I visited a small firm that builds survey outfits to order, each for a single surveyor or quarry. They want a folding coaxial octorotor drone for mapping: four corners, two rotors at each. They expect to build 40 a year.

- Sensor: up to 2 kg, camera included. The usual camera is a 355 g mirrorless body, 110 × 65 mm, with a 1/4-20 tripod thread (ISO 1222). It must turn from level to straight down in flight. Laser scanners need a clear view 70 degrees to each side of straight down. Pictures must stay sharp with the rotors running.
- 11 kg ready to fly with camera and packs; 20 minutes of hover at about 1.6 kW.
- It uses the six-cell packs they already charge: 22.2 V, 16 Ah, 1.93 kg, 74 mm wide and 65 mm high, and 177 to 185 mm long depending on make.
- It travels, packs out and propellers on, in their transport case: 1,386 × 396 × 219 mm inside.
- One person sets it up without tools in five minutes.
- If one motor fails, it must still come down under control.
- Landings are rough: 2 g with sideways drift, taken as 120 N on each side's ground contact, half as much sideways as upward.
- Dusty quarries and damp mornings, but no flying in rain.
- The pilot needs a live picture and flight data on the ground.
- Owners are far from any workshop, so an arm or a motor's electronics must be exchangeable with hand tools.

They want to build it for under €9,000 without sensor and packs, and won't pay for tooling on 40 a year.

They have what a drone builder usually has: printers, lathes, mills, a router, a laser cutter and an electronics bench. Regular suppliers do castings, mouldings, composites, sheet metal, rubber, circuit boards, heat treatment and coatings.

**Design reasoning**

**Starting from the packs and the case**

Two packs hold 2 × 22.2 V × 16 Ah = 710 Wh. Using 80% of that at 1.6 kW gives 21 minutes; one pack gives under 11. So I carry two, which is 3.86 kg of the 11.

For control, and for a failed motor, I want full thrust near twice the weight. I plan on 68 N from each pair, 272 N in all. Propellers of 470 mm on bought 5212 motors do this. Full thrust takes 0.85 N m, the motor's peak. A corner at 12.5 kg needs 31 N, so hover takes 0.85 × 31/68 = 0.39 N m against 0.6 rated.

The rotors stand on a 1,000 mm diagonal, which leaves 237 mm between neighbouring tips. They must fold with the propellers on. An arm folding downward would hang 377 mm below its hinge in a case 219 mm deep. Detachable arms would fit, but would put power plugs and joints in the surveyor's hands at every site. So the arms turn level, 37 degrees about upright pivots, until they point along the case. With the blades in line, the tips then span 2 × (52.5 + 377 + 235) = 1,329 mm.

**Arms and frame**

The arms pivot between two plates 36 mm apart. Full thrust puts 68 N × 377 mm = 25.6 N m into each root, so stiffness decides the plates. Phenolic laminate, at about 7 GPa, is ten times softer than aluminium. Carbon plate would save some 0.2 kg over the aircraft, but costs more in sheet and cutters. The price aim settles it: 3 mm 6061-T6, milled with pockets down to a 1 mm floor. The frame plates are hard anodised because the arm sockets slide on them. Phenolic laminate, routed, serves the deck, end panels, trays and sensor plate.

Arms, booms and legs share one stock carbon tube, 25 × 22 mm, cut and drilled by its supplier. At the socket's mouth an arm sees 68 × 299 = 20.3 N m, which is 33 MPa, and its rotor rises 1.1 mm. Aluminium tubes of the same sizes would add about 0.3 kg.

Each milled socket pinches its tube, and short pins through one wall at a time set the rotor axes upright and leave the bore clear for leads. An M5 screw with a small lever runs in an arc slot in the top plate. At either end the socket meets a frame post, the screw's collar drops into a round seat, and four turns clamp the arm. There is no motor here; the hand does it.

Each motor's speed controller sits in the pod on an aluminium cheek that sheds its heat. Controllers in the frame would need six heavy phase leads through each tube; this way there are four supply leads. Pod noses and tails, covers, aerial mounts and the camera cradle are sintered nylon, which needs no tooling.

**Legs that leave the view**

A fixed skid would stand about 39 degrees off straight down from the lens, inside the scanner's 70. So the legs swing outward 80 degrees, and the skids end up higher than the lens when it points down.

The drift load leans 27 degrees from vertical. Legs hung at the frame's edge would stand 201 mm from the middle; with the centre of mass about 470 mm up, the aircraft tips at 23 degrees. I therefore hang them from booms, with skids at 320 mm, which gives 34. The booms also carry the satellite aerials and their compasses away from the main current. The landing bends a boom with about 44 N m, or 85 MPa across its pin holes, against roughly 500 for the tube.

At the hip the landing makes 29 N m. A screw pulling straight on the leg's 24 mm lever would take 1,220 N. Instead, two 17.5 mm links join the nut to the lever, and with the leg down they stand 10 degrees short of square to the screw. The bronze nut's flats press that load into slots in the side plates, and only 215 N goes along the screw, into a 697 ball bearing. A post takes inward loads.

The 16 mm gearmotor gives 0.05 N m, or 110 N through an M4 thread that holds itself. At its weakest, about halfway up, that is 110 N × 17 mm = 1.9 N m. The 0.26 kg leg, even with all its mass at the skid, asks 1.1. The nut's 33 mm of travel at 400 rpm takes 7 seconds.

**Sensor and packs**

The camera tilts on a hollow-shaft gimbal motor at one end and a 695 bearing at the other. Its 0.05 N m holds 0.48 kg of camera and cradle up to 10 mm out of balance. Heavier sensors bolt to the mount plate instead, so only that plate's drilling changes from customer to customer. The plate hangs on four wire-rope isolators of 9 N/mm: about 20 Hz with 2 kg, against some 70 Hz from the rotors in hover and 103 at full speed. The usual camera and its mount weigh only some 0.6 kg, so they ride at 39 Hz and feel nearly half of the hover vibration.

The packs lie behind the sensor, so the two balance in part. With 2 kg in front, 3.86 × 66.5 − 2 × 82 = 93 kg mm is left over, 7 mm at 14 kg. With the camera alone it is about 17 mm, and the rear rotors carry 5% more than the mean. The packs are strapped to a tray on the bench; the tray slides in from the rear and two sprung plungers lock it.

**Leads, assembly, service**

Each pack has an anti-spark plug, a current sensor and a 125 A fuse, for 120 A at the peak. A heavy-copper board shares the current among eight controllers, each behind its own fuse. Supply leads have plugs at both ends, with a cord grip and a loop at each hinge. Camera leads pass through the tilt motor's shaft.

Assembly starts on the bottom plate with posts, pivots and power board. Then come the finished arms, booms, panels, top plate and deck; the legs, sensor mount and tray frame follow from below, then the packs and camera, and the propellers go on last. A 116 × 124 mm window under the deck reaches the board's plugs.

**Against the brief**

- Case: met. Folded, it is 1,378 × 392 × about 190 mm; the width leaves 2 mm a side.
- Payload of 2 kg: met. 272 N lifts about twice the 14 kg.
- 11 kg: missed. My parts add up to about 12.5 kg. Carbon plate would save only 0.2 of the 1.5 kg over, so I ask the firm: will 12.5 kg do?
- 20 minutes at 1.6 kW: missed. Power grows as mass to the 1.5, so 1.9 kW and 17 to 18 minutes with the camera, about 15 with 2 kg. A more cautious rotor efficiency gives 14 with the camera. On the first figure a third pack would recover the time, at 14.4 kg before any heavier sensor; on the cautious one it would give only 17 minutes. Will 14 to 18 minutes with the camera, and 12 to 15 with 2 kg, do for the firm, or should I work out a tray for three?
- One motor out: to be tested. At full payload the remaining rotor's 34 N falls slightly short of its corner's share. So the autopilot is to be set to hold that corner and its diagonal opposite at 24 N each and the other two at 45: 138 N against the 137 N that 14 kg weighs, all within rated torque.
- Tilt and side view: met. The 110 mm camera fits the cradle's 112 mm opening on a 1/4-20 screw and turns 90 degrees. With the legs up nothing beside the sensor hangs within 70 degrees of straight down: the nearest part, a leg's side plate, is 232 mm out and 80 mm below the mount plate, or at 71 degrees.
- Sharp pictures: to be tested. I estimate the airframe's own first vibration at 33 Hz and others up to 69, close under the hover speed. The part behind the 69 must be found and stiffened, and the usual camera needs isolators of about 2.4 N/mm for 20 Hz; then comes a run-up test.
- Landing: missed for stroke, and for drift fore and aft. Strength is met at 120 N a side, though 2 g at 12.5 kg would bring 137, and at 14 kg 154; even that puts only 109 MPa in the boom. The sponge caps leave 5.5 mm under the skid's tee, so a touchdown much above 0.3 m/s reaches it. Rough landings need more stroke: the case has room for under 4 mm in thicker caps, and the rest must be worked out in the legs. The case also keeps the skids short: fore and aft the aircraft tips at about 21 degrees, so it must not land drifting that way. To lift that ban, the skids need ends that pull out by hand to 340 mm from the middle: (340 − 17)/470, or 34 degrees, for a little weight. But with a landing's 54 N on each, plain ends of 12 × 10 mm tube would bend about 4.5 mm and leave only 1 of the 5.5. Stiffer skids, a catch that holds the ends out, and what their weight does to the legs' vibration have still to be worked out.
- Packs: met, for 176 to 186 mm.
- Set-up: missed until there is a stand. No tools are needed, but the legs move only under power, so the aircraft must be propped up until the packs are plugged in. The skids swing down to 397 mm below its underside, so a folding stand has to hold that about 420 mm up, without resting it on the camera and with the rear open for the pack tray. How it does so has still to be worked out. Its use counts in the five minutes, which are then to be tested.
- Repair with hand tools: met; arms and controllers unplug and unscrew.
- Damp and dust: to be tested. Tubes are clear-coated and the pins through them stainless, since wet carbon corrodes aluminium. The power board and lead screws still lie open; a coating and covers have to be settled first.
- Live picture and data: transmitters fitted, range to be tested.
- €9,000: not costed. Aluminium plates, stock tubes, printed covers and bought drives serve it.

The model that follows has neither the skid ends nor the stand yet. These two, the vibration, the landing stroke, the coating and covers, the motor-out and other tests, the costing and the firm's answers to the two questions hold up its release.

design.py (build123d, millimetres) builds the pieces and their assembly, and ends with product, the parts list, where each made piece names the folder of its shop programs. Its other words: bodies: what moves as one, the first standing still; joins: how the copies of a body hold; joints: a tree, each at 0 in the pose drawn; stops: copies that meet at the end of a range; loops: pins that close a linkage; couples: gears, screws, belts and cables; cables: drawn only; order: each copy with the way it comes from, and how far; show: about six seconds of the product at work; carries: the load of its use; yearly: how many are made in a year; spec: the ratings, loads, sizes and flows of such a product; drives: what moves each axis; tools: tool points with their payload; balances: it walks, flies, swims or balances. Part 1 of 4:

FILE: design.py
"""Folding coaxial octorotor for mapping: plate frame, four arms with a motor above and below, retracting legs, tilting camera."""
import math
from collections import defaultdict

from build123d import *


# ---------------------------------------------------------------- general
PLATE = 3  # all plates
POCKET_FLOOR, POCKET_R = 1, 3.5
TUBE_D, TUBE_WALL = 25, 1.5  # arms, booms and legs
CLEAR = {2: 2.4, 3: 3.4, 4: 4.5}  # clearance holes
CORE = {2: 1.6, 3: 2.5, 4: 3.3, 5: 4.2}  # tap drills
RUN_OUT = 2  # tap drill beyond a blind thread
LEAD_IN = 0.5
SLIT = 1  # of every pinch clamp
CORNER = 5.5  # inside corners of deep milled walls
DOWEL_D, DOWEL_L, KEY_L = 3, 32, 6  # ISO 8752 spring pins: right through a boom or leg; through one wall of an arm, flush with its bore
DOWEL_GRIP = 0.02  # the P7 seat of an m6 dowel is reamed so much under size
CLOSE = 3.1  # hole for an M3 screw that locates a stop
EDGE_TAP = 8  # depth of blind M3 threads in milled pieces

# ---------------------------------------------------------------- centre frame
ARM_Z, FRAME_GAP = 510, 36
FLOOR_Z, ROOF_Z = ARM_Z - FRAME_GAP / 2, ARM_Z + FRAME_GAP / 2  # inner faces of the main plates
BELLY_Z, TOP_Z = FLOOR_Z - PLATE, ROOF_Z + PLATE  # their outer faces
FRAME_END, FRAME_SIDE, FRAME_WAIST = 191, 135, 122  # frame and skids lie across the transport case, which is 396 wide inside
FRAME_EDGE = [(FRAME_SIDE, 27), (FRAME_WAIST, 38), (FRAME_WAIST, 82), (FRAME_SIDE, 96), (FRAME_SIDE, 145), (108, FRAME_END)]
LIP_W, LIP_L = 26, 3
POST_D, TRAY_POST_D, POST_TAP, SPACER_BORE = 6, 7, 9, 3.2
DECK_POST, DECK_PROPS = (100, 92), [(33, 100), (-33, 100)]
END_POST = (40, 177)
LEAD_WINDOW = (48, 30, 87)  # width, length, distance from the middle
SERVICE_WINDOW = (116, 124)  # fingers reach the plugs, and the power board lifts out
BELLY_WINDOWS = [(20, 0, 24, 56), (72, 2, 28, 44), (54, 84, 36, 44)]  # x, y, width, length; lightening
COVER_ACCESS = (24, 30)  # a driver reaches the covers' screws
SOCKET_WINDOW = (104, 20, 44)  # x, width, length, for the pack leads
GROMMET_HOLE, PLUG_HOLE = 12, 7  # the smaller one passes a signal plug, 6.3 over its corners
CORNER_WINDOW = [(42, 143), (42, 168), (72, 168)]
ROOT_WINDOW = (61, 98, 38, 20)
# Pockets leave the full thickness round every edge and window, at every screw, and where an arm's socket bears as it folds
ROOT_POCKETS = [[(65, 111), (109, 111), (109, 143), (65, 128)], [(47, 143), (65, 132), (108, 146), (95, 167), (84, 162), (70, 162)], [(46, 171), (73, 181)]]  # in each quarter of both plates
TOP_POCKETS = [[(61, 2), (97, 2), (97, 18), (80, 18), (80, 29), (90, 29), (90, 37), (61, 55)], [(90, 41), (90, 85), (67, 85), (67, 65), (61, 59)],  # in each quarter
               [(27, 65), (55, 85)], [(10, 106), (39, 141)], [(2, 144), (14, 144), (18, 151), (39, 151), (39, 169), (33, 181), (2, 181)]]
BELLY_POCKETS = [[(2, 31), (44, 31), (44, 50), (33, 60), (33, 69), (2, 69)], [(56, 27), (90, 52)], [(2, 109), (39, 128)], [(2, 164), (34, 188)],  # in each quarter
                 [(112, 107), (132, 107), (132, 144), (106, 188), (85, 188), (85, 177), (97, 170), (112, 146)]]
BELLY_SIDE_POCKETS = [[(35, -24), (55, 24)], [(27, -106), (52, -72)], [(55, -108), (78, -55)], [(81, -86), (95, -69)], [(93, -60), (119, -36)],  # left and right
                      [(75, 55), (97, 55), (97, 86), (90, 86), (90, 108), (75, 108)]]
PANEL_Y, PANEL_W = FRAME_END - 6, 170
TAB_X, TAB_W, TAB_PLAY = 55, 14, 0.1
DISPLAY_WINDOW = (42, 24)
BUTTON_X, BUTTON_Z, BUTTON_D, BUTTON_PITCH, BUTTON_NUT = -49, -7, 7, 0.75, 2
COVER_Y, COVER_BASE, COVER_TOP, COVER_H, COVER_WALL = 146, (70, 74), (54, 58), 17, 1.6
COVER_BOSS_X, COVER_HOLE_Y = 22, 124
COVER_UNIT, COVER_UNIT_Y = (32, 24, 8), 160  # barometer in front, control receiver behind

# ---------------------------------------------------------------- deck
DECK_GAP = 22
DECK_Z = TOP_Z + DECK_GAP + PLATE
DECK_EDGE = [(108, 94), (96, 106)]
DECK_WINDOW = (0, 26, 84, 16)  # x, y, width, length, for the autopilot's leads
PAD, PAD_CUT, PAD_T = (182, 176), (126, 78), 1
PAD_HOLES, PAD_HOLE_D = (72, 56), 4
TRAY, TRAY_T, TRAY_Y = (122, 52), 2, -10
DAMPER_AT, DAMPER_H = (54, 18), 6
DAMPER_BALL, DAMPER_WALL = (12, 4), 0.7  # hollow, so that the tray floats below the rotors' frequencies: diameter, height
DAMPER_NECK, DAMPER_BORE, DAMPER_FLANGE = 5, 3, (8, 1.5)  # a neck is pulled through each plate
AUTOPILOT, PILOT_Z = (81, 50, 10), DECK_Z + DAMPER_H + TRAY_T
PORT, PORT_PITCH, PORT_ROWS = (5.5, 3, 3), 7, (2.6, 6.8)  # keyed signal sockets: width, height, depth
RADIO, RADIO_Y = (78, 38, 6), -68
RADIO_SLOT, RADIO_PORTS = (-49, RADIO_Y, 10, 32), (-10, 0, 10)  # aerial, data, supply
GOOSENECK_X, GOOSENECK_D = -116, 9
FOOT_X, FOOT_SCREW, FOOT_SEAT = (-8, 8), 27, 5
GOOSENECK = [(FOOT_X[0], 0, 8), (-53, 14, 23), (-100, 42, 30), (-148, 66, 31), (-191, 78, 27), (-224, 80, 15), (-253, 80, -1)]  # its set curve runs behind the left puck and ends below its lid

# ---------------------------------------------------------------- arms, in the arm's own axes: x along it from the pivot
DIAGONAL, ARM_ANGLE, ARM_LEN = 1000, 37, 377
ROTOR_XY = DIAGONAL / 2 * math.cos(math.radians(45))
PIVOT = (ROTOR_XY - ARM_LEN * math.cos(math.radians(ARM_ANGLE)), ROTOR_XY - ARM_LEN * math.sin(math.radians(ARM_ANGLE)))
PIVOT_D, PIVOT_PLAY, PIVOT_HOLE = 8, 0.05, 4.1  # its screws carry shear, so their holes are close
WASHER_D, WASHER_T = 20, 1
SOCKET_W, SOCKET_EYE, SOCKET_SEAT, SOCKET_END = 30, 11, 24, 78
SOCKET_H = FRAME_GAP - 0.1
SOCKET_LAND, SOCKET_FORK, SOCKET_DOWEL = 60, 20, 34
SOCKET_LUG, SOCKET_PINCH = (42, 23, 18), [(50, -18.5), (71, -18.5)]  # lug: start, reach, height
STOP_AT = (47, 70)  # where the socket meets a frame post, open and folded
LOCK_AT, LOCK_BOSS, LOCK_TAP = (69, 18), 6, 15
LOCK_D, LOCK_PITCH, LOCK_LEN, LOCK_TURNS = 5, 0.8, 12, 4
LOCK_COLLAR, LOCK_HEAD, LOCK_RELIEF, LEVER_Z = (8, 2.8), (12, 16), (3.8, 2), 11.5
LEVER_SHANK, LEVER_GRIP = (5, 11), (6, 19)
PELLET_D, PELLET_Z = 2, -10  # nylon in the lock's thread, against vibration
ARM_TUBE_LEN = 305
GRIP_AT, GRIP_L = 42, 10  # rubber cord grip in the tube
LEAD_D, LEAD_ROWS = 3.3, (5.5, 3.6)  # 14 AWG, and its place in the tube

# ---------------------------------------------------------------- motor pods: x along the arm from the rotor axis
POD_GAP = 34
POD_FACE = POD_GAP / 2 + PLATE
POD_EDGE = [(-88, 22.5), (-60, 22.5), (-40, 32.5), (47, 32.5), (72, 14)]
POD_CLAMPS, POD_POST = (-81, -54), 50
# Half of each pocket in the plates' inner faces; clamps, cheeks, post and the motor's screws bear on the full thickness
POD_POCKETS = [[(-77, 14), (-58, 14)], [(-50, 21), (-40, 23), (-14, 23)], [(29, 15), (14, 15), (14, 23), (37, 23), (44, 28), (57, 19), (57, 6), (44, 6)], [(60, 11), (69, 8)]]
POD_WALL, POD_PLAY, TAIL_END, NOSE_START = 1.6, 0.5, -39, 6
NOSE_PEGS, TAIL_PEG, PEG_D = [(33, 28), (62, 15)], (-67.5, 18), 3
VENT = (25, 28)  # in the tip of the nose
CLAMP_W, CLAMP_T, CLAMP_SCREW = 40, 6, 16
CHEEK_X, CHEEK_Y, CHEEK_T = (-38, 26), 24, 6
CHEEK_TAPS, CHEEK_GROOVES, CHEEK_WEB = (-33.5, 21.5), [(-29, -13), (-3, 17)], 2
ESC, ESC_X, ESC_SCREWS = (56, 12, 26), -6, [(-8, 6), (-8, -6)]
PHASE_SLOT, PLUG_SLOT = (21, 7, 16), (10, 24)  # in the motor's base: x, width, length; in the pod plate, which the motor's plug passes
MR60, MR60_PITCH, MR60_NOSE, MR60_GRIP = (8.2, 21), 6.2, 7, 12  # keyed three-pole plug of a motor
PHASE_LOOP, SUPPLY_X, SUPPLY_SOCKET = 63, -20, 14  # the phase leads' slack lies round the pod post; a controller's XT60 socket: its mouth, its length
MOTOR_D, MOTOR_H, MOTOR_PCD, SHAFT_D = 59, 33.5, 25, 4  # 5212 outer-rotor motor: four M3 on a 25 mm circle
MOTOR_HOLE = 11
PROP_D, HUB_D, HUB_T, PROP_SCREWS, CAP_T = 470, 22, 5, 12, 2  # 18.5 inch propeller: 4 mm bore, two M3 12 mm apart
BLADE = [  # radius, chord, thickness, blade angle, rise, sweep
    (8.5, 13, 4.4, 0, 0, 0), (17, 16, 4.4, 6, 0, 0), (31, 27, 4.2, 18, 1.5, 1), (48, 44, 4, 23, 4.5, 3), (68, 53, 3.8, 21, 6, 4),
    (100, 49, 3.3, 16, 6, 3), (140, 40, 2.7, 12, 6, 2), (178, 31, 2.1, 9.5, 6, 1), (208, 23, 1.6, 8, 6, 0), (227, 17, 1.2, 7, 6, -1), (PROP_D / 2, 9, 0.9, 7, 6, -3)]
CORNERS = {"front left": (-1, -1), "front right": (1, -1), "rear right": (1, 1), "rear left": (-1, 1)}
BLADE_ANGLES = {"front left": (-42, 50), "front right": (44, -53), "rear right": (-47, 63), "rear left": (48, 112)}  # upper, lower

# ---------------------------------------------------------------- booms and legs, on the right side
BOOM_START, BOOM_END = 100, 300
BOOM_RINGS, BOOM_W, BOOM_BAR, BOOM_BOLT = [(0, 7), (24, 31), (58, 65)], 44, (7, 4.5), 17.5
AERIAL_X, PUCK_D, PUCK_H, PUCK_Z, PUCK_SCREW = 6, 62, 22, 18, 20
PUCK_LID, PUCK_LID_PCD, PUCK_TAP = 3, 52, 9
MOUNT_END, MOUNT_WALL = 12, 2  # the aerial mount's closed end
HANGER_X, HANGER_L, HANGER_CLAMP = 212, 66, 27.5
HANGER_H, HANGER_WINDOW, HANGER_TAP = 12, (50, 16), 14
HANGER_POCKET = (22, 16)  # under the plate, between the clamps: half its length and width
HANGER_PIN, HANGER_PIN_AT = (4, 10), (21.5, 7)  # ISO 2338 dowels take the leg's moment: size; x, and depth under the top face
HANGER_PIN_SEAT, HANGER_PIN_HOLE = HANGER_PIN[0] - DOWEL_GRIP, HANGER_PIN[0] + 0.03  # in the block; in the side plates
HANGER_Z = ARM_Z - POD_GAP / 2
LEG_GAP = CLAMP_W  # between the side plates
SKID_X, SKID_D, SKID_WALL, SKID_LEN = 320, 16, 1.5, 388
CUSHION_D, CUSHION_BORE, CUSHION_L, CUSHION_END, CUSHION_HOLE = 30, 15.5, 28, 2, 10
LEG_LEN, LEG_SPLAY, LEG_SWING = 420, 9, 80
HIP = (SKID_X - LEG_LEN * math.sin(math.radians(LEG_SPLAY)), CUSHION_D / 2 + LEG_LEN * math.cos(math.radians(LEG_SPLAY)))
SIDE_EDGE = [(179, HANGER_Z), (179, 478), (211, 436), (232, 392), (246, 392), (249, 415), (265, 417), (292, 427), (297, 443), (294, 450), (266, 457), (245, HANGER_Z)]
SIDE_POST, LEG_STOP = (194, 477), 28  # the knuckle rests on a second post, so far under the hip
KNUCKLE_W, KNUCKLE_T, KNUCKLE_SEAT, KNUCKLE_END, KNUCKLE_HUB = 30, 36, 32, 62, 10
KNUCKLE_FORK, KNUCKLE_DOWEL = 20, 38
CRANK, CRANK_HALF, CRANK_PIN = 24, 6.5, (6, 14)  # the knuckle's lever: radius, half width, and the ISO 2338 dowel in each cheek
CRANK_PIN_SEAT = CRANK_PIN[0] - DOWEL_GRIP
KNUCKLE_LUG, KNUCKLE_PINCH = (24, 16), [(19.5, -43), (19.5, -55.5)]  # lug: reach, width
EAR_R, EAR_FILLET, KNUCKLE_HEEL = 4, 3.5, 5
BUSH_D, BUSH_FLANGE, BUSH_BORE = 11, 14, 8.1
# Down lock: two links join the nut to the lever. With the leg down they stand nearly square to the screw, so that a landing presses the nut's flats
# into the side plates' guides and cannot drive it back. Going on toward square, they take up all play and hold the knuckle on its post.
LINK_L, LINK_T, LINK_EYES, LINK_PLAY, LINK_LEAN = 17.5, 5, (7.5, 6), 0.04, 10  # lean: degrees short of square
LINK_FLOAT = 0.8  # end play of links and nut in the knuckle's fork, which narrows as the leg is pinched
SCREW_ANGLE, SCREW_D, SCREW_PITCH, SCREW_L = 75, 4, 0.7, 50  # lead screw above the hip
SCREW_OFFSET = LINK_L * math.cos(math.radians(LINK_LEAN))
LEVER_ANGLE = SCREW_ANGLE - 90 - LEG_SPLAY  # on the knuckle; with the leg down, the lever lies along the screw
LINK_UP = math.degrees(math.acos((SCREW_OFFSET - CRANK * math.sin(math.radians(LEG_SWING))) / LINK_L))
NUT_DOWN, NUT_UP = (LINK_L * math.sin(math.radians(link)) - CRANK * math.cos(math.radians(leg)) for link, leg in ((LINK_LEAN, 0), (LINK_UP, LEG_SWING)))
NUT_TRAVEL = NUT_UP - NUT_DOWN
NUT_D, TRUNNION_D, NUT_FLATS, GUIDE_PLAY, GUIDE_CORNER = 12, 10, 7, 0.06, 1.6
BLOCK_AT, BLOCK_T, BLOCK_H, BLOCK_TAP, BLOCK_FLOOR, BLOCK_RECESS = 22.5, 16, 22, 6.5, 3, 15.2
GEARMOTOR_D, GEARMOTOR_L, GEARMOTOR_PILOT, GEARMOTOR_SCREWS, GEARMOTOR_RPM = 16, 36, 5.5, 11, 400
PILOT_L, TANG, TANG_L, TANG_SLOT = 2, (3, 2), 4.5, (2.1, 3.5)  # its shaft: diameter, across the flats; the slot for it: width, depth
SCREW_BEARING, BEARING_GRIP = (7, 17, 5), (0.005, 0.01)  # 697, on k5 and in N7
COLLAR_FLANGE, COLLAR_NOSE, COLLAR_L, COLLAR_TAP, COLLAR_SUNK = (9, 1.5), 6, 12.6, 6.2, 0.1
ROD_GRIP, JAM_NUT, JAM_WASHER = 5, (7, 2), (9, 4.3, 0.8)
THRUST_CAP, CAP_HOLE, CAP_SCREW = (20, 36, 2), 14, 13.5
TEE_SEAT, TEE_H, TEE_L, TEE_WALL, TEE_BOLT, TEE_HALF = 10, 36, 56, 2.5, 19, 16.5
TEE_LIFT = 1  # its sleeve is thinnest underneath, which leaves the cushions 5.5 mm of stroke
GLUE_GAP, SHIM = 0.3, (7, 3.2, 0.5)  # on the diameter; ISO 7089 M3 washer

# ---------------------------------------------------------------- camera mount: from the tilt axis
TILT_Y, TILT_Z, TILT_RANGE = -82, 437, 90
ISOLATOR_X, ISOLATOR_Y, ISOLATOR_H, ISOLATOR_BAR, ISOLATOR_ROPE = 84, 24, 14, 5, 1
MOUNT_Z = BELLY_Z - ISOLATOR_H - PLATE
MOUNT, MOUNT_WINDOW = (202, 80), (140, 54)
YOKE_X, YOKE_T, YOKE_R, YOKE_TOP, YOKE_TAP = (-88, 92), 6, 18, 40, 13  # inner faces of the yoke cheeks
BEARING, TILT_PIN_TAP = (5, 13, 4), 4.5  # 695
BEARING_SEAT, BEARING_SHOULDER = BEARING[1] - 0.01, 11  # N7
TILT_PIN_D, TILT_FLOAT, TILT_PILOT, PILOT_PLAY = 7.5, 1, 1.5, 0.2  # the pin slides in its bearing as the cradle grows
TILT_MOTOR_D, TILT_PCD, TILT_BORE = 35, 22, 8
CRADLE_X, CRADLE_D, CRADLE_WALL, CRADLE_TOP, CRADLE_FLOOR = (-80, 76), 48, 3, 27, 4
CAMERA_LEAD = (105, -70)  # where its leads enter the frame
CAMERA_X, CAMERA_Y, CAMERA_Z, LENS_X, LENS_D = (-66, 44), (-10, 20), (-31, 34), 7, 60
TRIPOD_Y, TRIPOD_D, TRIPOD_L, TRIPOD_REACH = 5, 6.35, 9.5, 4.5  # 1/4-20 UNC; the screw reaches into the camera as far as ISO 1222 asks
TRIPOD_HEAD_Z = CAMERA_Z[0] + TRIPOD_REACH - TRIPOD_L
CAMERA_STOP, CAMERA_STOP_SCREWS = (12, 10), [(-74, -27), (-69, -27)]  # depth, height; x, z
BAY_X, CONVERTER, CONVERTER_SCREW, TRIGGER, TRIGGER_Z = 59, (24, 34, 9), (57, -11), (22, 18, 6), 16  # behind the cradle's front wall

# ---------------------------------------------------------------- supply
PACK, PACK_Y, PACK_GAP = (74, 180, 65), 66.5, 9  # 6S 16 Ah, side by side, leads to the rear
PACK_X = (PACK[0] + PACK_GAP) / 2
PACK_DROP = 78  # 9 mm are left over a strapped pack, for swelling
PACK_Z = BELLY_Z - PACK_DROP
TRAY_HALF, TRAY_FRONT, TRAY_PLAY = 91, -104, 0.4  # the tray slides out to the rear with both packs on it
PACK_TRAY, TRAY_GRIP = [(TRAY_HALF, TRAY_FRONT), (TRAY_HALF, 108), (36, 108), (26, 127)], (114, 40, 13)  # finger slot: y, width, length
RAIL_X, RAIL_Y, RAIL_Z = (84, 101), (TRAY_FRONT - 3, 92), (-4, 7)  # from the middle of the tray's underside
TIE_Y, TIE_W, TIE_Z = (-20, 70), 12, (-11, -7)  # cross bars, under the straps' way
RAIL_POSTS, RAIL_SEAT = [(95.5, y) for y in (-30, 30, 104)], 2
TRAY_POST_L = PACK_DROP + PLATE - RAIL_Z[1] + RAIL_SEAT
PLUNGER_PIN, PLUNGER_THREAD = (4, 4), (6, 12)  # diameters and lengths
PLUNGER_NUT, PLUNGER_WALL = (10, 5.2), 3  # ISO 4032 M6, in a pocket behind this wall
PLUNGER_X = TRAY_HALF + TRAY_PLAY + PLUNGER_THREAD[1]
PACK_STOP, PACK_STOP_Y, PACK_STOP_SCREW, PACK_ADJUST = (50, 11, 8), 96, 17, 5  # the rear stops stand in slots, for packs of 176 to 186
STRAP_Y, STRAP_W, STRAP_T, STRAP_TAIL = 58, 20, 1.2, 60
SOCKET_AT, QS8, QS8_PITCH, QS8_SCREWS = (107, 58), (13, 27), 13, 38  # QS8 panel socket
QS8_SOCKET, QS8_NOSE, QS8_GRIP = 24, 9, 26  # lengths with the solder cups
MODULE, MODULE_X = (32, 30, 14), 78
FUSE, FUSE_AT, FUSE_SCREW = (18, 60, 18), (86, -58), 34
CLIP_AT, CLIP_SCREW, PACK_LEAD_D, PACK_LEAD_H = (70, -70), 9, 6, 10  # 8 AWG, above the top plate
BOARD, BOARD_T, BOARD_CORNER, BOARD_GAP = (110, 96), 2, 4, 6
BOARD_HOLES = [(50, 43), (-50, 43), (-50, -43), (50, -43), (0, -3)]
BOARD_Z = FLOOR_Z + BOARD_GAP
INLET_X, INLET_Y, TERMINAL, TERMINAL_SCREW = (8, 25.5), -14, (10, 8), 5  # plus and minus of each pack on M5 screw terminals: side, height
TERMINAL_PIN, TERMINAL_PITCH, TERMINAL_ROWS = 1.5, 2.54, 4  # their plated holes
LUG_T, LUG_REACH, LUG_BARREL, WAVE_WASHER = 1.5, 11, (8, 20), (10, 5.3, 0.5)  # right-angle cable lug for 10 mm2, with its sleeve
ESC_PORTS, XT60, XT60_PITCH = (11, 33), (8.2, 15.5), 7.2  # eight XT60 sockets along the front and rear edges
XT60_SOCKET, XT60_NOSE, XT60_PLUG = 9.5, 7.7, 16  # lengths
XT60_PINS_Y, XT60_PIN = BOARD[1] / 2 - 7.65, 2.7  # their plated holes
OUTLET_X, OUTLET_Y = 49, (-24, -10, 4)  # two of 5 V on the left, three of 12 V on the right
DRIVER, DRIVER_AT = (34, 28, 9), (72, -82)
VIDEO, VIDEO_AT = (28, 10, 19), (222, 474)
VIDEO_SCREWS, VIDEO_TAP = [(-9, 0), (9, 0)], 4.5  # from behind, through the leg's side plate, which is its heat sink
VIDEO_LEAD_D, VIDEO_CLIP = 7, (0.8, 8, 6)  # P-clip: thickness, width, height of the lead's middle
COUPLER, COUPLER_AT = (40, 16, 10), (128, -34)
DISPLAY = (52, 30, 10)

UP, CORNER_0 = (Align.CENTER, Align.CENTER, Align.MIN), (Align.MIN, Align.MIN, Align.MIN)
X, Y, Z = Vector(1, 0, 0), Vector(0, 1, 0), Vector(0, 0, 1)


# ================================================================ helpers
def four(x, y):
    return [(x, y), (-x, y), (-x, -y), (x, -y)]


def both(points):
    """Points and their mirror images across the x axis, in order round an outline."""
    return [*points, *[(x, -y) for x, y in reversed(points)]]


def all_round(quarter):
    return both([*quarter, *[(-x, y) for x, y in reversed(quarter)]])


def polar(r, degrees):
    return r * math.cos(math.radians(degrees)), r * math.sin(math.radians(degrees))


def turned(point, degrees, about=(0, 0)):
    x, y = polar(math.hypot(*point), math.degrees(math.atan2(point[1], point[0])) + degrees)
    return about[0] + x, about[1] + y


def bolt_circle(d):
    return [polar(d / 2, 45 + 90 * k) for k in range(4)]


def facing(point, normal):
    return Location(Plane(origin=point, z_dir=normal))


def outline(points, radius=0):
    area = sum(a[0] * b[1] - a[1] * b[0] for a, b in zip(points, [*points[1:], points[0]]))
    with BuildSketch() as sketch:
        Polygon(*(points if area > 0 else points[::-1]), align=None)
        if radius:
            fillet(sketch.vertices(), radius)
    return sketch.sketch


def slab(x, y, z, mode=Mode.ADD):
    """A box between two values on each axis."""
    with Locations((min(x), min(y), min(z))):
        Box(abs(x[1] - x[0]), abs(y[1] - y[0]), abs(z[1] - z[0]), align=CORNER_0, mode=mode)


def rod(point, way, d, length, mode=Mode.ADD):
    with Locations(facing(point, way)):
        Cylinder(d / 2, length, align=UP, mode=mode)


def hole(point, way, d, depth):
    rod(point, way, d, depth, Mode.SUBTRACT)


def tapped(point, way, d, depth):
    hole(point, way, d, depth)
    hole(point, way, CORE[d], depth + RUN_OUT)


def lead_in(point, way, d):
    with Locations(facing(point, way)):
        Cone(d / 2 + LEAD_IN, d / 2, LEAD_IN, align=UP, mode=Mode.SUBTRACT)


def holes(points, d):
    with Locations(*points):
        Circle(d / 2, mode=Mode.SUBTRACT)


def windows(points, width, length, radius=6):
    with Locations(*points):
        RectangleRounded(width, length, radius, mode=Mode.SUBTRACT)


def pockets(cells, copies=((1, 1),)):
    """Cut into a plate's underside. A cell is an outline, or two corners of a rectangle; each copy mirrors it by its signs."""
    with BuildSketch() as sketch:
        for cell in cells:
            (x0, y0), (x1, y1) = cell[:2]
            corners = cell if len(cell) > 2 else [(x0, y0), (x1, y0), (x1, y1), (x0, y1)]
            for sx, sy in copies:
                add(outline([(sx * x, sy * y) for x, y in corners], POCKET_R))
    extrude(sketch.sketch, PLATE - POCKET_FLOOR, mode=Mode.SUBTRACT)


def left_and_right(x, y):
    return [(x, y), (-x, y)]


def spun(profile):
    """Revolves (radius, z) points about the z axis."""
    revolve(Plane.XZ * outline(profile), Axis.Z)


def thread(point, way, d, depth, male=False, pitch=None):
    return {"male": male, "d": d, "pitch": pitch or {2: 0.4, 3: 0.5, 4: 0.7, 5: 0.8, 6: 1}[d], "from": list(point), "to": list(Vector(point) + way * depth)}


# ================================================================ centre frame
BOOM_BOLTS = [(BOOM_START + sum(ring) / 2, BOOM_BOLT) for ring in BOOM_RINGS[:2]]
ISOLATORS = [(x, TILT_Y + y) for x, y in four(ISOLATOR_X, ISOLATOR_Y)]
ARM_STOPS = [turned((STOP_AT[0], (SOCKET_W + POST_D) / 2), ARM_ANGLE, PIVOT), turned((STOP_AT[1], -SOCKET_LUG[1] - POST_D / 2), 0, PIVOT)]  # open, folded
FRAME_POSTS = [*ARM_STOPS, END_POST]
DAMPERS = [(x, TRAY_Y + y) for x, y in four(*DAMPER_AT)]
TRAY_POSTS = [p for spot in RAIL_POSTS for p in left_and_right(*spot)]
PACK_STOP_SCREWS = [p for s in (1, -1) for p in four(PACK_X + s * PACK_STOP_SCREW, PACK_STOP_Y)]
FITTING_SCREWS = [*[(x, FUSE_AT[1] + y) for x, y in four(FUSE_AT[0], FUSE_SCREW)], *[(s * (CLIP_AT[0] - CLIP_SCREW), CLIP_AT[1]) for s in (1, -1)], *both([(GOOSENECK_X, FOOT_SCREW)])]
SOCKET_SCREWS = [(s * SOCKET_AT[0], SOCKET_AT[1] + k * QS8_SCREWS / 2) for s in (1, -1) for k in (1, -1)]


def main_plate(lip):
    """What both main plates share: outline, post and pivot holes, panel slots, windows."""
    with BuildSketch() as plate:
        add(outline(all_round(FRAME_EDGE), 6))
        if lip:
            RectangleRounded(LIP_W, 2 * (FRAME_END + LIP_L), 1)
            fillet([v for v in plate.vertices() if abs(abs(v.X) - LIP_W / 2) < 0.01 and abs(abs(v.Y) - FRAME_END) < 0.01], 1.8)
        holes([p for spot in (DECK_POST, END_POST, *BOOM_BOLTS) for p in four(*spot)], CLEAR[3])
        holes([p for spot in ARM_STOPS for p in four(*spot)], CLOSE)
        holes(four(*PIVOT), PIVOT_HOLE)
        with Locations(*four(TAB_X, PANEL_Y)):
            SlotCenterToCenter(TAB_W + TAB_PLAY, PLATE + 2 * TAB_PLAY, mode=Mode.SUBTRACT)
        windows([(0, LEAD_WINDOW[2]), (0, -LEAD_WINDOW[2])], *LEAD_WINDOW[:2])
        for sx, sy in CORNERS.values():
            add(outline([(sx * x, sy * y) for x, y in CORNER_WINDOW], 3), mode=Mode.SUBTRACT)
    return plate.sketch


def lock_slot():
    """The lock's shank runs in an arc; at either end a post stops the arm with the collar over its round seat."""
    radius, start = math.hypot(*LOCK_AT), math.degrees(math.atan2(LOCK_AT[1], LOCK_AT[0]))
    with BuildSketch() as slot:
        with BuildLine(mode=Mode.PRIVATE) as path:
            CenterArc(PIVOT, radius, start, ARM_ANGLE)
        SlotArc(path.edge(), LOCK_D + 0.4)
        with Locations(turned(LOCK_AT, 0, PIVOT), turned(LOCK_AT, ARM_ANGLE, PIVOT)):
            Circle(LOCK_COLLAR[0] / 2 + 0.1)
    return slot.sketch


def make_top_plate():
    slot = lock_slot()
    with BuildPart() as part:
        with BuildSketch():
            add(main_plate(lip=False))
            add([slot, slot.rotate(Axis.Z, 180), slot.mirror(Plane.YZ).mirror(Plane.XY), slot.mirror(Plane.XZ).mirror(Plane.XY)], mode=Mode.SUBTRACT)
            windows([(0, 0)], *SERVICE_WINDOW)
            windows(four(*ROOT_WINDOW[:2]), *ROOT_WINDOW[2:])
            windows(four(SOCKET_WINDOW[0], SOCKET_AT[1]), *SOCKET_WINDOW[1:])
            holes([*four(COVER_BOSS_X, COVER_Y), *FITTING_SCREWS, *DECK_PROPS], CLEAR[3])
            holes(both([(0, COVER_HOLE_Y)]), GROMMET_HOLE)
        extrude(amount=PLATE)
        pockets(ROOT_POCKETS + TOP_POCKETS, four(1, 1))
    return part.part


def make_bottom_plate():
    with BuildPart() as part:
        with BuildSketch():
            add(main_plate(lip=True))
            holes([*BOARD_HOLES, *ISOLATORS, *TRAY_POSTS, *SOCKET_SCREWS], CLEAR[3])
            windows(left_and_right(*SOCKET_AT), QS8[0] + 0.4, QS8[1] + 0.4, 2)
            holes([CAMERA_LEAD], GROMMET_HOLE)
            windows(four(COVER_BOSS_X, COVER_Y), *COVER_ACCESS)
            for x, y, width, length in BELLY_WINDOWS:
                windows(left_and_right(x, y), width, length)
        extrude(amount=PLATE)
        pockets(ROOT_POCKETS + BELLY_POCKETS, four(1, 1))
        pockets(BELLY_SIDE_POCKETS, left_and_right(1, 1))
    return part.part


def make_end_panel():
    with BuildPart() as part:
        with BuildSketch():
            Rectangle(PANEL_W, FRAME_GAP - TAB_PLAY)
            with Locations((TAB_X, 0), (-TAB_X, 0)):
                Rectangle(TAB_W, FRAME_GAP + 2 * PLATE - 0.4)
            holes([p for s in (1, -1) for p in four(TAB_X + s * (TAB_W / 2 + 1.75), (FRAME_GAP - TAB_PLAY) / 2)], 3.5)  # cutter reliefs
            windows([(0, 0)], *DISPLAY_WINDOW, 2)
            holes([(BUTTON_X, BUTTON_Z)], BUTTON_D + 0.2)
        extrude(amount=PLATE)
    return part.part


def post(length, d=POST_D, screw=3):
    """A round post, tapped at both ends."""
    with BuildPart() as part:
        Cylinder(d / 2, length, align=UP)
        chamfer(part.edges().filter_by(GeomType.CIRCLE), 0.3)
        tapped((0, 0, 0), Z, screw, POST_TAP)
        tapped((0, 0, length), -Z, screw, POST_TAP)
    return part.part


def make_frame_post():
    return post(FRAME_GAP)


def make_pod_post():
    return post(POD_GAP)


def make_leg_post():
    return post(LEG_GAP)


def make_tray_post():
    return post(TRAY_POST_L, TRAY_POST_D)


def make_deck_post():
    return post(DECK_GAP)


def make_arm_pivot():
    return post(FRAME_GAP, PIVOT_D - PIVOT_PLAY, 4)


def make_hip_pin():
    return post(LEG_GAP, PIVOT_D - PIVOT_PLAY, 4)


def make_deck_spacer():
    with BuildPart() as part:
        Cylinder(POST_D / 2, DECK_GAP, align=UP)
        chamfer(part.edges().filter_by(GeomType.CIRCLE), 0.3)
        hole((0, 0, 0), Z, SPACER_BORE, DECK_GAP)
    return part.part


def make_sensor_cover():
    with BuildPart() as part:
        for inset, mode in ((0, Mode.ADD), (COVER_WALL, Mode.SUBTRACT)):
            for z, (w, l) in ((0, COVER_BASE), (COVER_H - inset, COVER_TOP)):
                with BuildSketch(Plane.XY.offset(z)):
                    RectangleRounded(w - 2 * inset, l - 2 * inset, 5 - inset)
            loft(ruled=True, mode=mode)
        for x in (COVER_BOSS_X, -COVER_BOSS_X):
            rod((x, 0, 0), Z, 7, COVER_H - 1)
            hole((x, 0, 0), Z, 2.3, 9)
    return part.part


def make_aerial_foot():
    with BuildPart() as part:
        slab(FOOT_X, (-FOOT_SCREW - 5, FOOT_SCREW + 5), (0, PLATE))
        fillet(part.edges().filter_by(Axis.Z), 4)
        slab(FOOT_X, (-7, 7), (0, 15))
        hole((FOOT_SEAT, 0, GOOSENECK[0][2]), -X, GOOSENECK_D + 0.4, 20)
        hole((FOOT_SEAT, 0, GOOSENECK[0][2]), X, PLUG_HOLE, 5)
        for y in (FOOT_SCREW, -FOOT_SCREW):
            hole((0, y, 0), Z, CLEAR[3], PLATE)
    return part.part


def make_deck():
    with BuildPart() as part:
        with BuildSketch():
            add(outline(all_round(DECK_EDGE), 8))
            for x, y, width, length in (DECK_WINDOW, RADIO_SLOT):
                windows([(x, y)], width, length, 3)
            holes([*four(*DECK_POST), *DECK_PROPS], CLEAR[3])
            holes(DAMPERS, DAMPER_NECK)
        extrude(amount=PLATE)
    return part.part


def make_deck_pad():
    with BuildPart() as part:
        with BuildSketch():
            RectangleRounded(*PAD, 8)
            windows([(0, 0)], *PAD_CUT, 4)
            windows([RADIO_SLOT[:2]], *RADIO_SLOT[2:], 3)
            holes(four(*PAD_HOLES), PAD_HOLE_D)
        extrude(amount=PAD_T)
    return part.part


def make_autopilot_tray():
    with BuildPart() as part:
        with BuildSketch():
            RectangleRounded(*TRAY, 8)
            holes(four(*DAMPER_AT), DAMPER_NECK)
        extrude(amount=TRAY_T)
    return part.part


def strap_slots():
    """Beside and between the packs, from the tray's middle."""
    outer = PACK_X + (PACK[0] + STRAP_T) / 2
    return [(x, s * STRAP_Y, w) for s in (1, -1) for x, w in ((-outer, 4), (0, PACK_GAP + 1), (outer, 4))]


def make_pack_tray():
    """Loaded and strapped on the bench; a plunger drops into the notch in each edge."""
    with BuildPart() as part:
        with BuildSketch():
            add(outline([*PACK_TRAY, *[(-x, y) for x, y in reversed(PACK_TRAY)]], 4))
            holes([p for p in PACK_STOP_SCREWS if p[1] < 0], CLEAR[3])
            with Locations(*[p for p in PACK_STOP_SCREWS if p[1] > 0]):
                SlotCenterToCenter(2 * PACK_ADJUST, CLEAR[3], rotation=90, mode=Mode.SUBTRACT)
            with Locations(*left_and_right(TRAY_HALF, TIE_Y[1])):
                SlotCenterToCenter(2 * PLUNGER_PIN[1], PLUNGER_PIN[0] + TRAY_PLAY, mode=Mode.SUBTRACT)
            for x, y, w in strap_slots():
                windows([(x, y)], w, STRAP_W + 5, 1.9)
            windows(left_and_right(PACK_X, 0), 50, 70)
            windows([(0, TRAY_GRIP[0])], *TRAY_GRIP[1:])
        extrude(amount=PLATE)
    return part.part


def make_tray_frame():
    """Two grooved rails on two cross bars. The grooves are shut in front and flared at the rear."""
    back, high, mouth = TRAY_HALF + TRAY_PLAY, PLATE + TRAY_PLAY, RAIL_Y[1]
    (flats, thick), wall = [size + TRAY_PLAY for size in PLUNGER_NUT], PLUNGER_X - PLUNGER_WALL
    with BuildPart() as part:
        for y in TIE_Y:
            slab((-RAIL_X[1], RAIL_X[1]), (y - TIE_W / 2, y + TIE_W / 2), TIE_Z)
        for s in (1, -1):
            rail, seat = [s * x for x in RAIL_X], (s * PLUNGER_X, TIE_Y[1], PLATE / 2)
            slab(rail, RAIL_Y, RAIL_Z)
            for y in TIE_Y:
                slab(rail, (y - TIE_W / 2, y + TIE_W / 2), (TIE_Z[1], RAIL_Z[0]))
            slab((s * back, s * PLUNGER_X), [TIE_Y[1] + k * (flats / 2 + PLUNGER_WALL) for k in (1, -1)], (TIE_Z[1], RAIL_Z[1]))
            slab((0, s * back), (TRAY_FRONT - TRAY_PLAY, mouth), (0, high), Mode.SUBTRACT)
            for y, flare in ((mouth - 10, 0), (mouth, 2)):
                with BuildSketch(Plane((s * RAIL_X[0], y, high / 2), X, Y)):
                    Rectangle(2 * (back - RAIL_X[0] + flare), high + 2 * flare)
            loft(ruled=True, mode=Mode.SUBTRACT)
            slab((s * wall, s * (wall - thick)), [TIE_Y[1] + k * flats / 2 for k in (1, -1)], (PLATE / 2 - flats / math.sqrt(3), RAIL_Z[1]), Mode.SUBTRACT)
            hole(seat, -s * X, PLUNGER_THREAD[0] + TRAY_PLAY, PLUNGER_THREAD[1])
            hole(seat, -s * X, PLUNGER_PIN[0] + TRAY_PLAY, PLUNGER_THREAD[1] + PLUNGER_PIN[1] + 1)
        for x, y in TRAY_POSTS:
            hole((x, y - PACK_Y, RAIL_Z[1]), -Z, TRAY_POST_D + TRAY_PLAY, RAIL_SEAT)
            hole((x, y - PACK_Y, RAIL_Z[1]), -Z, CLEAR[3], RAIL_Z[1] - RAIL_Z[0])
    return part.part


def make_pack_stop():
    """A lip at each end of a pack, which is laid between them from above."""
    long, wide, high = PACK_STOP
    with BuildPart() as part:
        extrude(Plane.YZ * outline([(-wide / 2, 0), (wide / 2, 0), (wide / 2, high - 4), (wide / 2 - 3, high), (1 - wide / 2, high), (-wide / 2, high - 1)]), long / 2, both=True)
        for x in (PACK_STOP_SCREW, -PACK_STOP_SCREW):
            hole((x, 0, 0), Z, 2.3, high)
    return part.part


INLETS = [(s * x, INLET_Y) for s in (1, -1) for x in INLET_X]
TERMINAL_PINS = [tuple((k - (TERMINAL_ROWS - 1) / 2) * TERMINAL_PITCH for k in divmod(n, TERMINAL_ROWS)) for n in range(TERMINAL_ROWS ** 2)]


def make_power_board():
    with BuildPart() as part:
        with BuildSketch():
            RectangleRounded(*BOARD, BOARD_CORNER)
            holes(BOARD_HOLES, 3.2)
            with Locations(*INLETS):
                holes(TERMINAL_PINS, TERMINAL_PIN)
            for s in (1, -1):
                holes([p for x in ESC_PORTS for p in four(x + s * XT60_PITCH / 2, XT60_PINS_Y)], XT60_PIN)
        extrude(amount=BOARD_T)
    return part.part


# ================================================================ arms
def tube(length, d=TUBE_D, wall=TUBE_WALL, dowels=()):
    """Along z, with cross holes along y for its spring pins and bolts."""
    with BuildPart() as part:
        with BuildSketch():
            Circle(d / 2)
            Circle(d / 2 - wall, mode=Mode.SUBTRACT)
        extrude(amount=length)
        for z in dowels:
            hole((0, -d, z), Y, DOWEL_D + 0.1, 2 * d)
    return part.part


ARM_DOWELS = [SOCKET_DOWEL - SOCKET_SEAT, ARM_LEN + POD_CLAMPS[0] - SOCKET_SEAT]  # in one plane, they stand the rotor axes upright; a short pin in each wall leaves the bore to the leads


def make_arm_tube():
    return tube(ARM_TUBE_LEN, dowels=ARM_DOWELS)


def socket_outline(lug=True):
    half = SOCKET_W / 2
    with BuildSketch() as sketch:
        add(outline(both([(0, SOCKET_EYE), (SOCKET_SEAT, half), (SOCKET_END, half)])))
        Circle(SOCKET_EYE)
        start, top = LOCK_AT[0] - LOCK_BOSS, LOCK_AT[1] + LOCK_BOSS
        add(outline([(start - 10, half), (start + 1, top), (SOCKET_END - 4, top), (SOCKET_END, top - 4), (SOCKET_END, half)]))
        if lug:
            add(outline([(SOCKET_LUG[0] - 6, -half), (SOCKET_LUG[0] + 3, -SOCKET_LUG[1]), (SOCKET_END, -SOCKET_LUG[1]), (SOCKET_END, -half)]))
        fillet([v for v in sketch.vertices() if abs(abs(v.Y) - half) < 0.01 and SOCKET_SEAT + 1 < v.X < SOCKET_END - 1], CORNER)
    return sketch.sketch


def make_arm_socket():
    """Turned over, it serves the arms of the other hand."""
    half, eye = SOCKET_H / 2, SOCKET_H / 2 - WASHER_T
    with BuildPart() as part:
        extrude(socket_outline(), half, both=True)
        for s in (1, -1):
            slab((-SOCKET_EYE, SOCKET_LAND), (-SOCKET_W, SOCKET_W), (s * eye, s * half), Mode.SUBTRACT)
            slab((SOCKET_SEAT, SOCKET_END), (-SOCKET_W / 2, -SOCKET_W), (s * SOCKET_LUG[2] / 2, s * half), Mode.SUBTRACT)
            hole((*LOCK_AT, s * half), -s * Z, LOCK_D, LOCK_TAP)
            lead_in((0, 0, s * eye), -s * Z, PIVOT_D)
        slab((-SOCKET_EYE, SOCKET_SEAT), (-SOCKET_W, SOCKET_W), (-SOCKET_FORK / 2, SOCKET_FORK / 2), Mode.SUBTRACT)
        hole((SOCKET_SEAT, 0, 0), X, TUBE_D, SOCKET_END)
        lead_in((SOCKET_END, 0, 0), -X, TUBE_D)
        slab((SOCKET_SEAT, SOCKET_END), (0, -SOCKET_W), (-SLIT / 2, SLIT / 2), Mode.SUBTRACT)
        for point, d in (((0, 0), PIVOT_D), ((SOCKET_DOWEL, 0), DOWEL_D), (LOCK_AT, CORE[LOCK_D])):
            hole((*point, -half), Z, d, SOCKET_H)
        for point in SOCKET_PINCH:
            hole((*point, 0), Z, CLEAR[3], half)
            hole((*point, 0), -Z, 3, half)
    return part.part


def make_thrust_washer():
    with BuildPart() as part:
        with BuildSketch():
            Circle(WASHER_D / 2)
            holes([(0, 0)], PIVOT_D + 0.3)
        extrude(amount=WASHER_T)
    return part.part


def lock_profile():
    """From the tip up; z = 0 is the face that bears on the top plate."""
    (collar, drop), (head, high), r, tip = LOCK_COLLAR, LOCK_HEAD, LOCK_D / 2, -PLATE - LOCK_LEN
    return [(r - 0.6, tip), (r, tip + 0.6), (r, -drop - LOCK_RELIEF[1]), (LOCK_RELIEF[0] / 2, -drop - LOCK_RELIEF[1]), (LOCK_RELIEF[0] / 2, -drop), (collar / 2 - 0.5, -drop),
            (collar / 2, 0.5 - drop), (collar / 2, 0), (head / 2, 0), (head / 2, high - 1), (head / 2 - 1, high)]


def make_lock_screw():
    profile = lock_profile()
    with BuildPart() as part:
        spun([(0, profile[0][1]), *profile, (0, profile[-1][1])])
        hole((-LOCK_HEAD[0], 0, LEVER_Z), X, LEVER_SHANK[0], 2 * LOCK_HEAD[0])
        hole((-LOCK_D, 0, PELLET_Z), X, PELLET_D, 2 * LOCK_D)
    return part.part


def lever_profile():
    (shank, long), (grip, reach) = LEVER_SHANK, LEVER_GRIP
    r = shank / 2 - 0.05  # room for retaining compound
    return [(r - 0.3, -long), (r, 0.5 - long), (r, 0), (r + 0.4, 0), (grip / 2, 4), (grip / 2, reach - 1), (grip / 2 - 1, reach)]


def make_lock_lever():
    profile = lever_profile()
    with BuildPart() as part:
        spun([(0, profile[0][1]), *profile, (0, profile[-1][1])])
    return part.part


# ================================================================ motor pods
CHEEK_MID = CHEEK_Y + CHEEK_T / 2


def make_tube_clamp():
    """One of a pair; z runs along the tube."""
    with BuildPart() as part:
        with BuildSketch():
            add(outline([(-CLAMP_W / 2, SLIT / 2), (CLAMP_W / 2, SLIT / 2), (CLAMP_W / 2, POD_GAP / 2), (-CLAMP_W / 2, POD_GAP / 2)]))
            holes([(0, 0)], TUBE_D)
        extrude(amount=CLAMP_T / 2, both=True)
        for x in (CLAMP_SCREW, -CLAMP_SCREW):
            hole((x, 0, 0), Y, SPACER_BORE, POD_GAP)
        hole((0, 0, 0), Y, DOWEL_D, POD_GAP)  # for the pin that clocks it on the tube
    return part.part

def make_pod_plate():
    with BuildPart() as part:
        with BuildSketch() as sketch:
            add(outline(both(POD_EDGE)))
            fillet([v for v in sketch.vertices() if v.X > 0], 22)
            fillet([v for v in sketch.vertices() if v.X < 0], 3)
            holes([*bolt_circle(MOTOR_PCD), (POD_POST, 0), *both([(x, CLAMP_SCREW) for x in POD_CLAMPS]), *both([(x, CHEEK_MID) for x in CHEEK_TAPS])], CLEAR[3])
            holes(both([*NOSE_PEGS, TAIL_PEG]), PEG_D + 0.4)
            holes([(0, 0)], MOTOR_HOLE)
            with Locations((PHASE_SLOT[0], 0)):
                SlotOverall(PLUG_SLOT[1], PLUG_SLOT[0], rotation=90, mode=Mode.SUBTRACT)
        extrude(amount=PLATE)
        pockets([both(side) for side in POD_POCKETS])
    return part.part


def make_pod_cheek():
    """Spaces the pod plates and carries a speed controller, whose heat it sheds; z is outward."""
    half = POD_GAP / 2
    with BuildPart() as part:
        slab(CHEEK_X, (-half, half), (0, CHEEK_T))
        for groove in CHEEK_GROOVES:
            slab(groove, (-half, half), (CHEEK_WEB, CHEEK_T), Mode.SUBTRACT)
        for point in ESC_SCREWS:
            hole((*point, 0), Z, CLEAR[3], CHEEK_T)
        for x, y in both([(x, half) for x in CHEEK_TAPS]):
            tapped((x, y, CHEEK_T / 2), -Y * (y / half), 3, EDGE_TAP)
    return part.part


def pod_skin(inset):
    with BuildSketch() as sketch:
        add(outline(both(POD_EDGE)))
        fillet([v for v in sketch.vertices() if v.X > 0], 22)
        fillet([v for v in sketch.vertices() if v.X < 0], 3)
        offset(amount=-inset)
    return sketch.sketch


def make_pod_nose():
    half, side = (POD_GAP - POD_PLAY) / 2, POD_EDGE[3][1]
    outer, inner = pod_skin(0.5), pod_skin(0.5 + POD_WALL)
    with BuildPart() as part:
        extrude(outer, half, both=True)
        extrude(inner, half, both=True, mode=Mode.SUBTRACT)
        slab((POD_EDGE[0][0], NOSE_START), (-side, side), (-half, half), Mode.SUBTRACT)
        with BuildSketch(Plane.YZ.offset(POD_EDGE[-1][0])):
            RectangleRounded(*VENT, 3)
        extrude(amount=-12, mode=Mode.SUBTRACT)
        for x, y in both(NOSE_PEGS):
            rod((x, y, -half - 2.5), Z, PEG_D, 2 * half + 5)
        for x, y in both(NOSE_PEGS[:1]):
            rod((x, y, -half), Z, 6.4, 2 * half)
        for s in (1, -1):
            with BuildSketch(Plane.XY.offset(s * (half - 1))):
                add(outer)
                with Locations((NOSE_PEGS[1][0] - 4, 0)):
                    Rectangle(40, 2 * side, align=(Align.MIN, Align.CENTER), mode=Mode.INTERSECT)
            extrude(amount=1, both=True)
    return part.part


def make_pod_tail():
    half, side = (POD_GAP - POD_PLAY) / 2, POD_EDGE[3][1]
    with BuildPart() as part:
        extrude(pod_skin(0.5), half, both=True)
        extrude(pod_skin(0.5 + POD_WALL), half, both=True, mode=Mode.SUBTRACT)
        slab((TAIL_END, POD_EDGE[-1][0]), (-side, side), (-half, half), Mode.SUBTRACT)
        hole((POD_EDGE[0][0], 0, 0), X, TUBE_D + 0.6, 10)
        for x, y in both([TAIL_PEG]):
            rod((x, y, -half), Z, 6.4, 2 * half)
            rod((x, y, -half - 2.5), Z, PEG_D, 2 * half + 5)
    return part.part


# ================================================================ booms and legs
BOOM_DOWELS = [sum(ring) / 2 for ring in BOOM_RINGS[1:]]  # two pins in the socket and two in the hanger keep the leg plumb
HANGER_DOWELS = [HANGER_X + s * HANGER_CLAMP - BOOM_START for s in (1, -1)]


def make_boom_tube():
    return tube(BOOM_END - BOOM_START, dowels=BOOM_DOWELS + HANGER_DOWELS)


def boom_windows(across):
    with BuildSketch() as sketch:
        for (_, a), (b, _) in zip(BOOM_RINGS, BOOM_RINGS[1:]):
            with Locations(((a + b) / 2, 0)):
                RectangleRounded(b - a, across, CORNER)
    return sketch.sketch


def make_boom_socket():
    """Three rings on four bars; two rings are bolted between the main plates."""
    half_w, half_h, length = BOOM_W / 2, FRAME_GAP / 2, BOOM_RINGS[-1][1]
    with BuildPart() as part:
        slab((0, length), (-half_w, half_w), (-half_h, half_h))
        extrude(boom_windows(BOOM_W - 2 * BOOM_BAR[0]), half_h, both=True, mode=Mode.SUBTRACT)
        extrude(Plane.XZ * boom_windows(FRAME_GAP - 2 * BOOM_BAR[1]), half_w, both=True, mode=Mode.SUBTRACT)
        hole((0, 0, 0), X, TUBE_D, length)
        lead_in((length, 0, 0), -X, TUBE_D)
        slab((0, length), (0, half_w), (-SLIT / 2, SLIT / 2), Mode.SUBTRACT)
        for x, y in both(BOOM_BOLTS):
            hole((x - BOOM_START, y, -half_h), Z, CLEAR[3], FRAME_GAP)
        for x in BOOM_DOWELS:
            hole((x, 0, -half_h), Z, DOWEL_D, FRAME_GAP)
        pinch = (sum(BOOM_RINGS[-1]) / 2, BOOM_BOLT, 0)
        hole(pinch, Z, CLEAR[3], half_h)
        tapped(pinch, -Z, 3, EDGE_TAP + 1)
    return part.part


def make_aerial_mount():
    """Caps the boom: satellite aerial above, radio whip below."""
    r = TUBE_D / 2
    with BuildPart() as part:
        rod((-MOUNT_END, 0, 0), X, TUBE_D + 2 * MOUNT_WALL, 2 * MOUNT_END)
        rod((AERIAL_X, 0, PUCK_Z - 3), Z, PUCK_D - 10, 3)
        slab((-10, 11), (-7, 7), (r - 2, PUCK_Z - 2))
        extrude(Plane.XZ * outline([(-42, r - 2), (-10, r - 2), (-10, PUCK_Z - 1), (-22, PUCK_Z - 1), (-42, r + 1)]), 4, both=True)
        rod((AERIAL_X, 0, -r + 1), -Z, PLUG_HOLE + 4, 7)
        hole((0, 0, 0), -X, TUBE_D + 0.3, 45)
        hole((0, 0, 0), X, TUBE_D - 2 * TUBE_WALL, MOUNT_END - MOUNT_WALL)
        hole((0, 0, 0), X, PLUG_HOLE, MOUNT_END)
        hole((AERIAL_X, 0, 0), Z, PLUG_HOLE, PUCK_Z)
        hole((AERIAL_X, 0, 0), -Z, PLUG_HOLE, 20)
        for y in (PUCK_SCREW, -PUCK_SCREW):
            hole((AERIAL_X, y, PUCK_Z - 3), Z, CLEAR[3], 3)
    return part.part


def make_hanger_plate():
    with BuildPart() as part:
        with BuildSketch():
            RectangleRounded(HANGER_L, CLAMP_W + 2, 3)
            holes(four(HANGER_CLAMP, CLAMP_SCREW), CLEAR[3])
        extrude(amount=PLATE)
        pockets([four(*HANGER_POCKET)])
    return part.part


def make_hanger_block():
    with BuildPart() as part:
        with BuildSketch():
            RectangleRounded(HANGER_L, LEG_GAP, 1)
            windows([(0, 0)], *HANGER_WINDOW, CORNER)
            holes(four(HANGER_CLAMP, CLAMP_SCREW), 3)
        extrude(amount=-HANGER_H)
        for x, y in four(HANGER_TAP, LEG_GAP / 2):
            hole((x, y, -HANGER_H / 2), -Y * (2 * y / LEG_GAP), 3, LEG_GAP / 2)
        for x, y in four(HANGER_PIN_AT[0], LEG_GAP / 2):
            hole((x, y, -HANGER_PIN_AT[1]), -Y * (2 * y / LEG_GAP), HANGER_PIN_SEAT, LEG_GAP / 2)
    return part.part


def on_screw(along, across=0):
    """(x, z) of a point along the lead screw, counted toward the motor from where it is nearest the hip."""
    return turned((SCREW_OFFSET + across, along), SCREW_ANGLE, HIP)


HANGER_SCREWS = [(HANGER_X + s * HANGER_TAP, HANGER_Z - HANGER_H / 2) for s in (1, -1)]
HANGER_PINS = [(HANGER_X + s * HANGER_PIN_AT[0], HANGER_Z - HANGER_PIN_AT[1]) for s in (1, -1)]
BLOCK_SCREWS = [on_screw(BLOCK_AT + BLOCK_T / 2, s * BLOCK_TAP) for s in (1, -1)]
STOP_POST = turned((-(KNUCKLE_W + POST_D) / 2, -LEG_STOP), LEG_SPLAY, HIP)


def make_leg_side_plate():
    """Drawn about the hip. Its slot guides the nut's flats, lets the links reach square at one end, and ends the leg's swing upward at the other."""
    with BuildPart() as part:
        with BuildSketch():
            with Locations((-HIP[0], -HIP[1])):
                add(outline(SIDE_EDGE, 3))
                holes([*HANGER_SCREWS, *BLOCK_SCREWS, SIDE_POST, *[(VIDEO_AT[0] + x, VIDEO_AT[1] + z) for x, z in VIDEO_SCREWS]], CLEAR[3])
                holes([STOP_POST], CLOSE)
                holes(HANGER_PINS, HANGER_PIN_HOLE)
                holes([HIP], PIVOT_HOLE)
                with Locations(on_screw((NUT_UP - CRANK) / 2)):
                    RectangleRounded(NUT_FLATS + GUIDE_PLAY, NUT_UP + CRANK + TRUNNION_D, GUIDE_CORNER, rotation=SCREW_ANGLE, mode=Mode.SUBTRACT)
        extrude(amount=PLATE)
    return part.part


CRANK_AT = polar(CRANK, LEVER_ANGLE)


def knuckle_outline():
    half, reach, lug = KNUCKLE_W / 2, CRANK + CRANK_HALF, KNUCKLE_LUG[0]
    top, bottom, heel = KNUCKLE_PINCH[0][1] + EAR_R, KNUCKLE_PINCH[1][1] - EAR_R, KNUCKLE_HEEL - KNUCKLE_END
    lever = [turned(p, LEVER_ANGLE) for p in ((reach, -2), (reach, CRANK_HALF), (0, CRANK_HALF))]
    with BuildSketch() as sketch:
        add(outline([(-half - KNUCKLE_HEEL, -KNUCKLE_END), (half, -KNUCKLE_END), (lug, bottom), (lug, top), (half, top + 3), (half, 8 - KNUCKLE_SEAT), *lever,
                     (-KNUCKLE_HUB, 0), (-half, 6 - LEG_STOP), (-half, heel + KNUCKLE_HEEL), (-half - KNUCKLE_HEEL, heel)]))
        Circle(KNUCKLE_HUB)
        fillet([v for v in sketch.vertices() if abs(v.X - lug) < 0.01], EAR_FILLET)
        fillet([v for v in sketch.vertices() if abs(abs(v.X) - half) < 0.01 and v.Y > heel or v.X > 0 and v.Y > 0], CORNER)
        fillet([v for v in sketch.vertices() if v.X > lug + 1], CRANK_HALF - 0.5)
    return sketch.sketch


EAR_GAP = KNUCKLE_PINCH[0][1] - KNUCKLE_PINCH[1][1] - 2 * EAR_R
EAR_ROOT = (KNUCKLE_W / 2 + EAR_GAP / 2 + 1, (KNUCKLE_PINCH[0][1] + KNUCKLE_PINCH[1][1]) / 2)


def ear_gap():
    """The notch that parts the pinch lug into two round ears."""
    (root, middle), lug = EAR_ROOT, KNUCKLE_LUG[0]
    with BuildSketch() as sketch:
        with Locations((root + 5, middle)):
            SlotCenterToCenter(10, EAR_GAP)
        with Locations((lug + 5, middle)):
            Rectangle(10, 20)
        fillet([v for v in sketch.vertices() if abs(v.X - lug) < 0.01 and abs(v.Y - middle) < EAR_GAP], EAR_FILLET)
    return sketch.sketch


def make_leg_knuckle():
    """Origin on the hip, the leg along -z; the links lie inside its forked lever, each on a dowel."""
    half, side, reach = KNUCKLE_W / 2, KNUCKLE_T / 2, CRANK + CRANK_HALF
    with BuildPart() as part:
        extrude(Plane.XZ * knuckle_outline(), side, both=True)
        extrude(Plane.XZ * ear_gap(), side, both=True, mode=Mode.SUBTRACT)
        slab((-half, reach + 2), (-KNUCKLE_FORK / 2, KNUCKLE_FORK / 2), (-KNUCKLE_SEAT, KNUCKLE_HUB), Mode.SUBTRACT)
        hole((CRANK_AT[0], -side, CRANK_AT[1]), Y, CRANK_PIN_SEAT, KNUCKLE_T)
        for s in (1, -1):
            slab((half, reach), (s * KNUCKLE_LUG[1] / 2, s * side), (-KNUCKLE_END, 2 - KNUCKLE_SEAT), Mode.SUBTRACT)
            lead_in((0, s * side, 0), -s * Y, BUSH_D)
            lead_in((CRANK_AT[0], s * side, CRANK_AT[1]), -s * Y, CRANK_PIN_SEAT)
        hole((0, -side, 0), Y, BUSH_D, KNUCKLE_T)
        hole((0, -side, -KNUCKLE_DOWEL), Y, DOWEL_D, KNUCKLE_T)
        hole((0, 0, -KNUCKLE_SEAT), -Z, TUBE_D, KNUCKLE_END)
        lead_in((0, 0, -KNUCKLE_END), Z, TUBE_D)
        slab((0, reach), (-SLIT / 2, SLIT / 2), (-KNUCKLE_END, -KNUCKLE_SEAT), Mode.SUBTRACT)
        for x, z in KNUCKLE_PINCH:
            hole((x, 0, z), -Y, CLEAR[3], side)
            hole((x, 0, z), Y, 3, side)
    return part.part
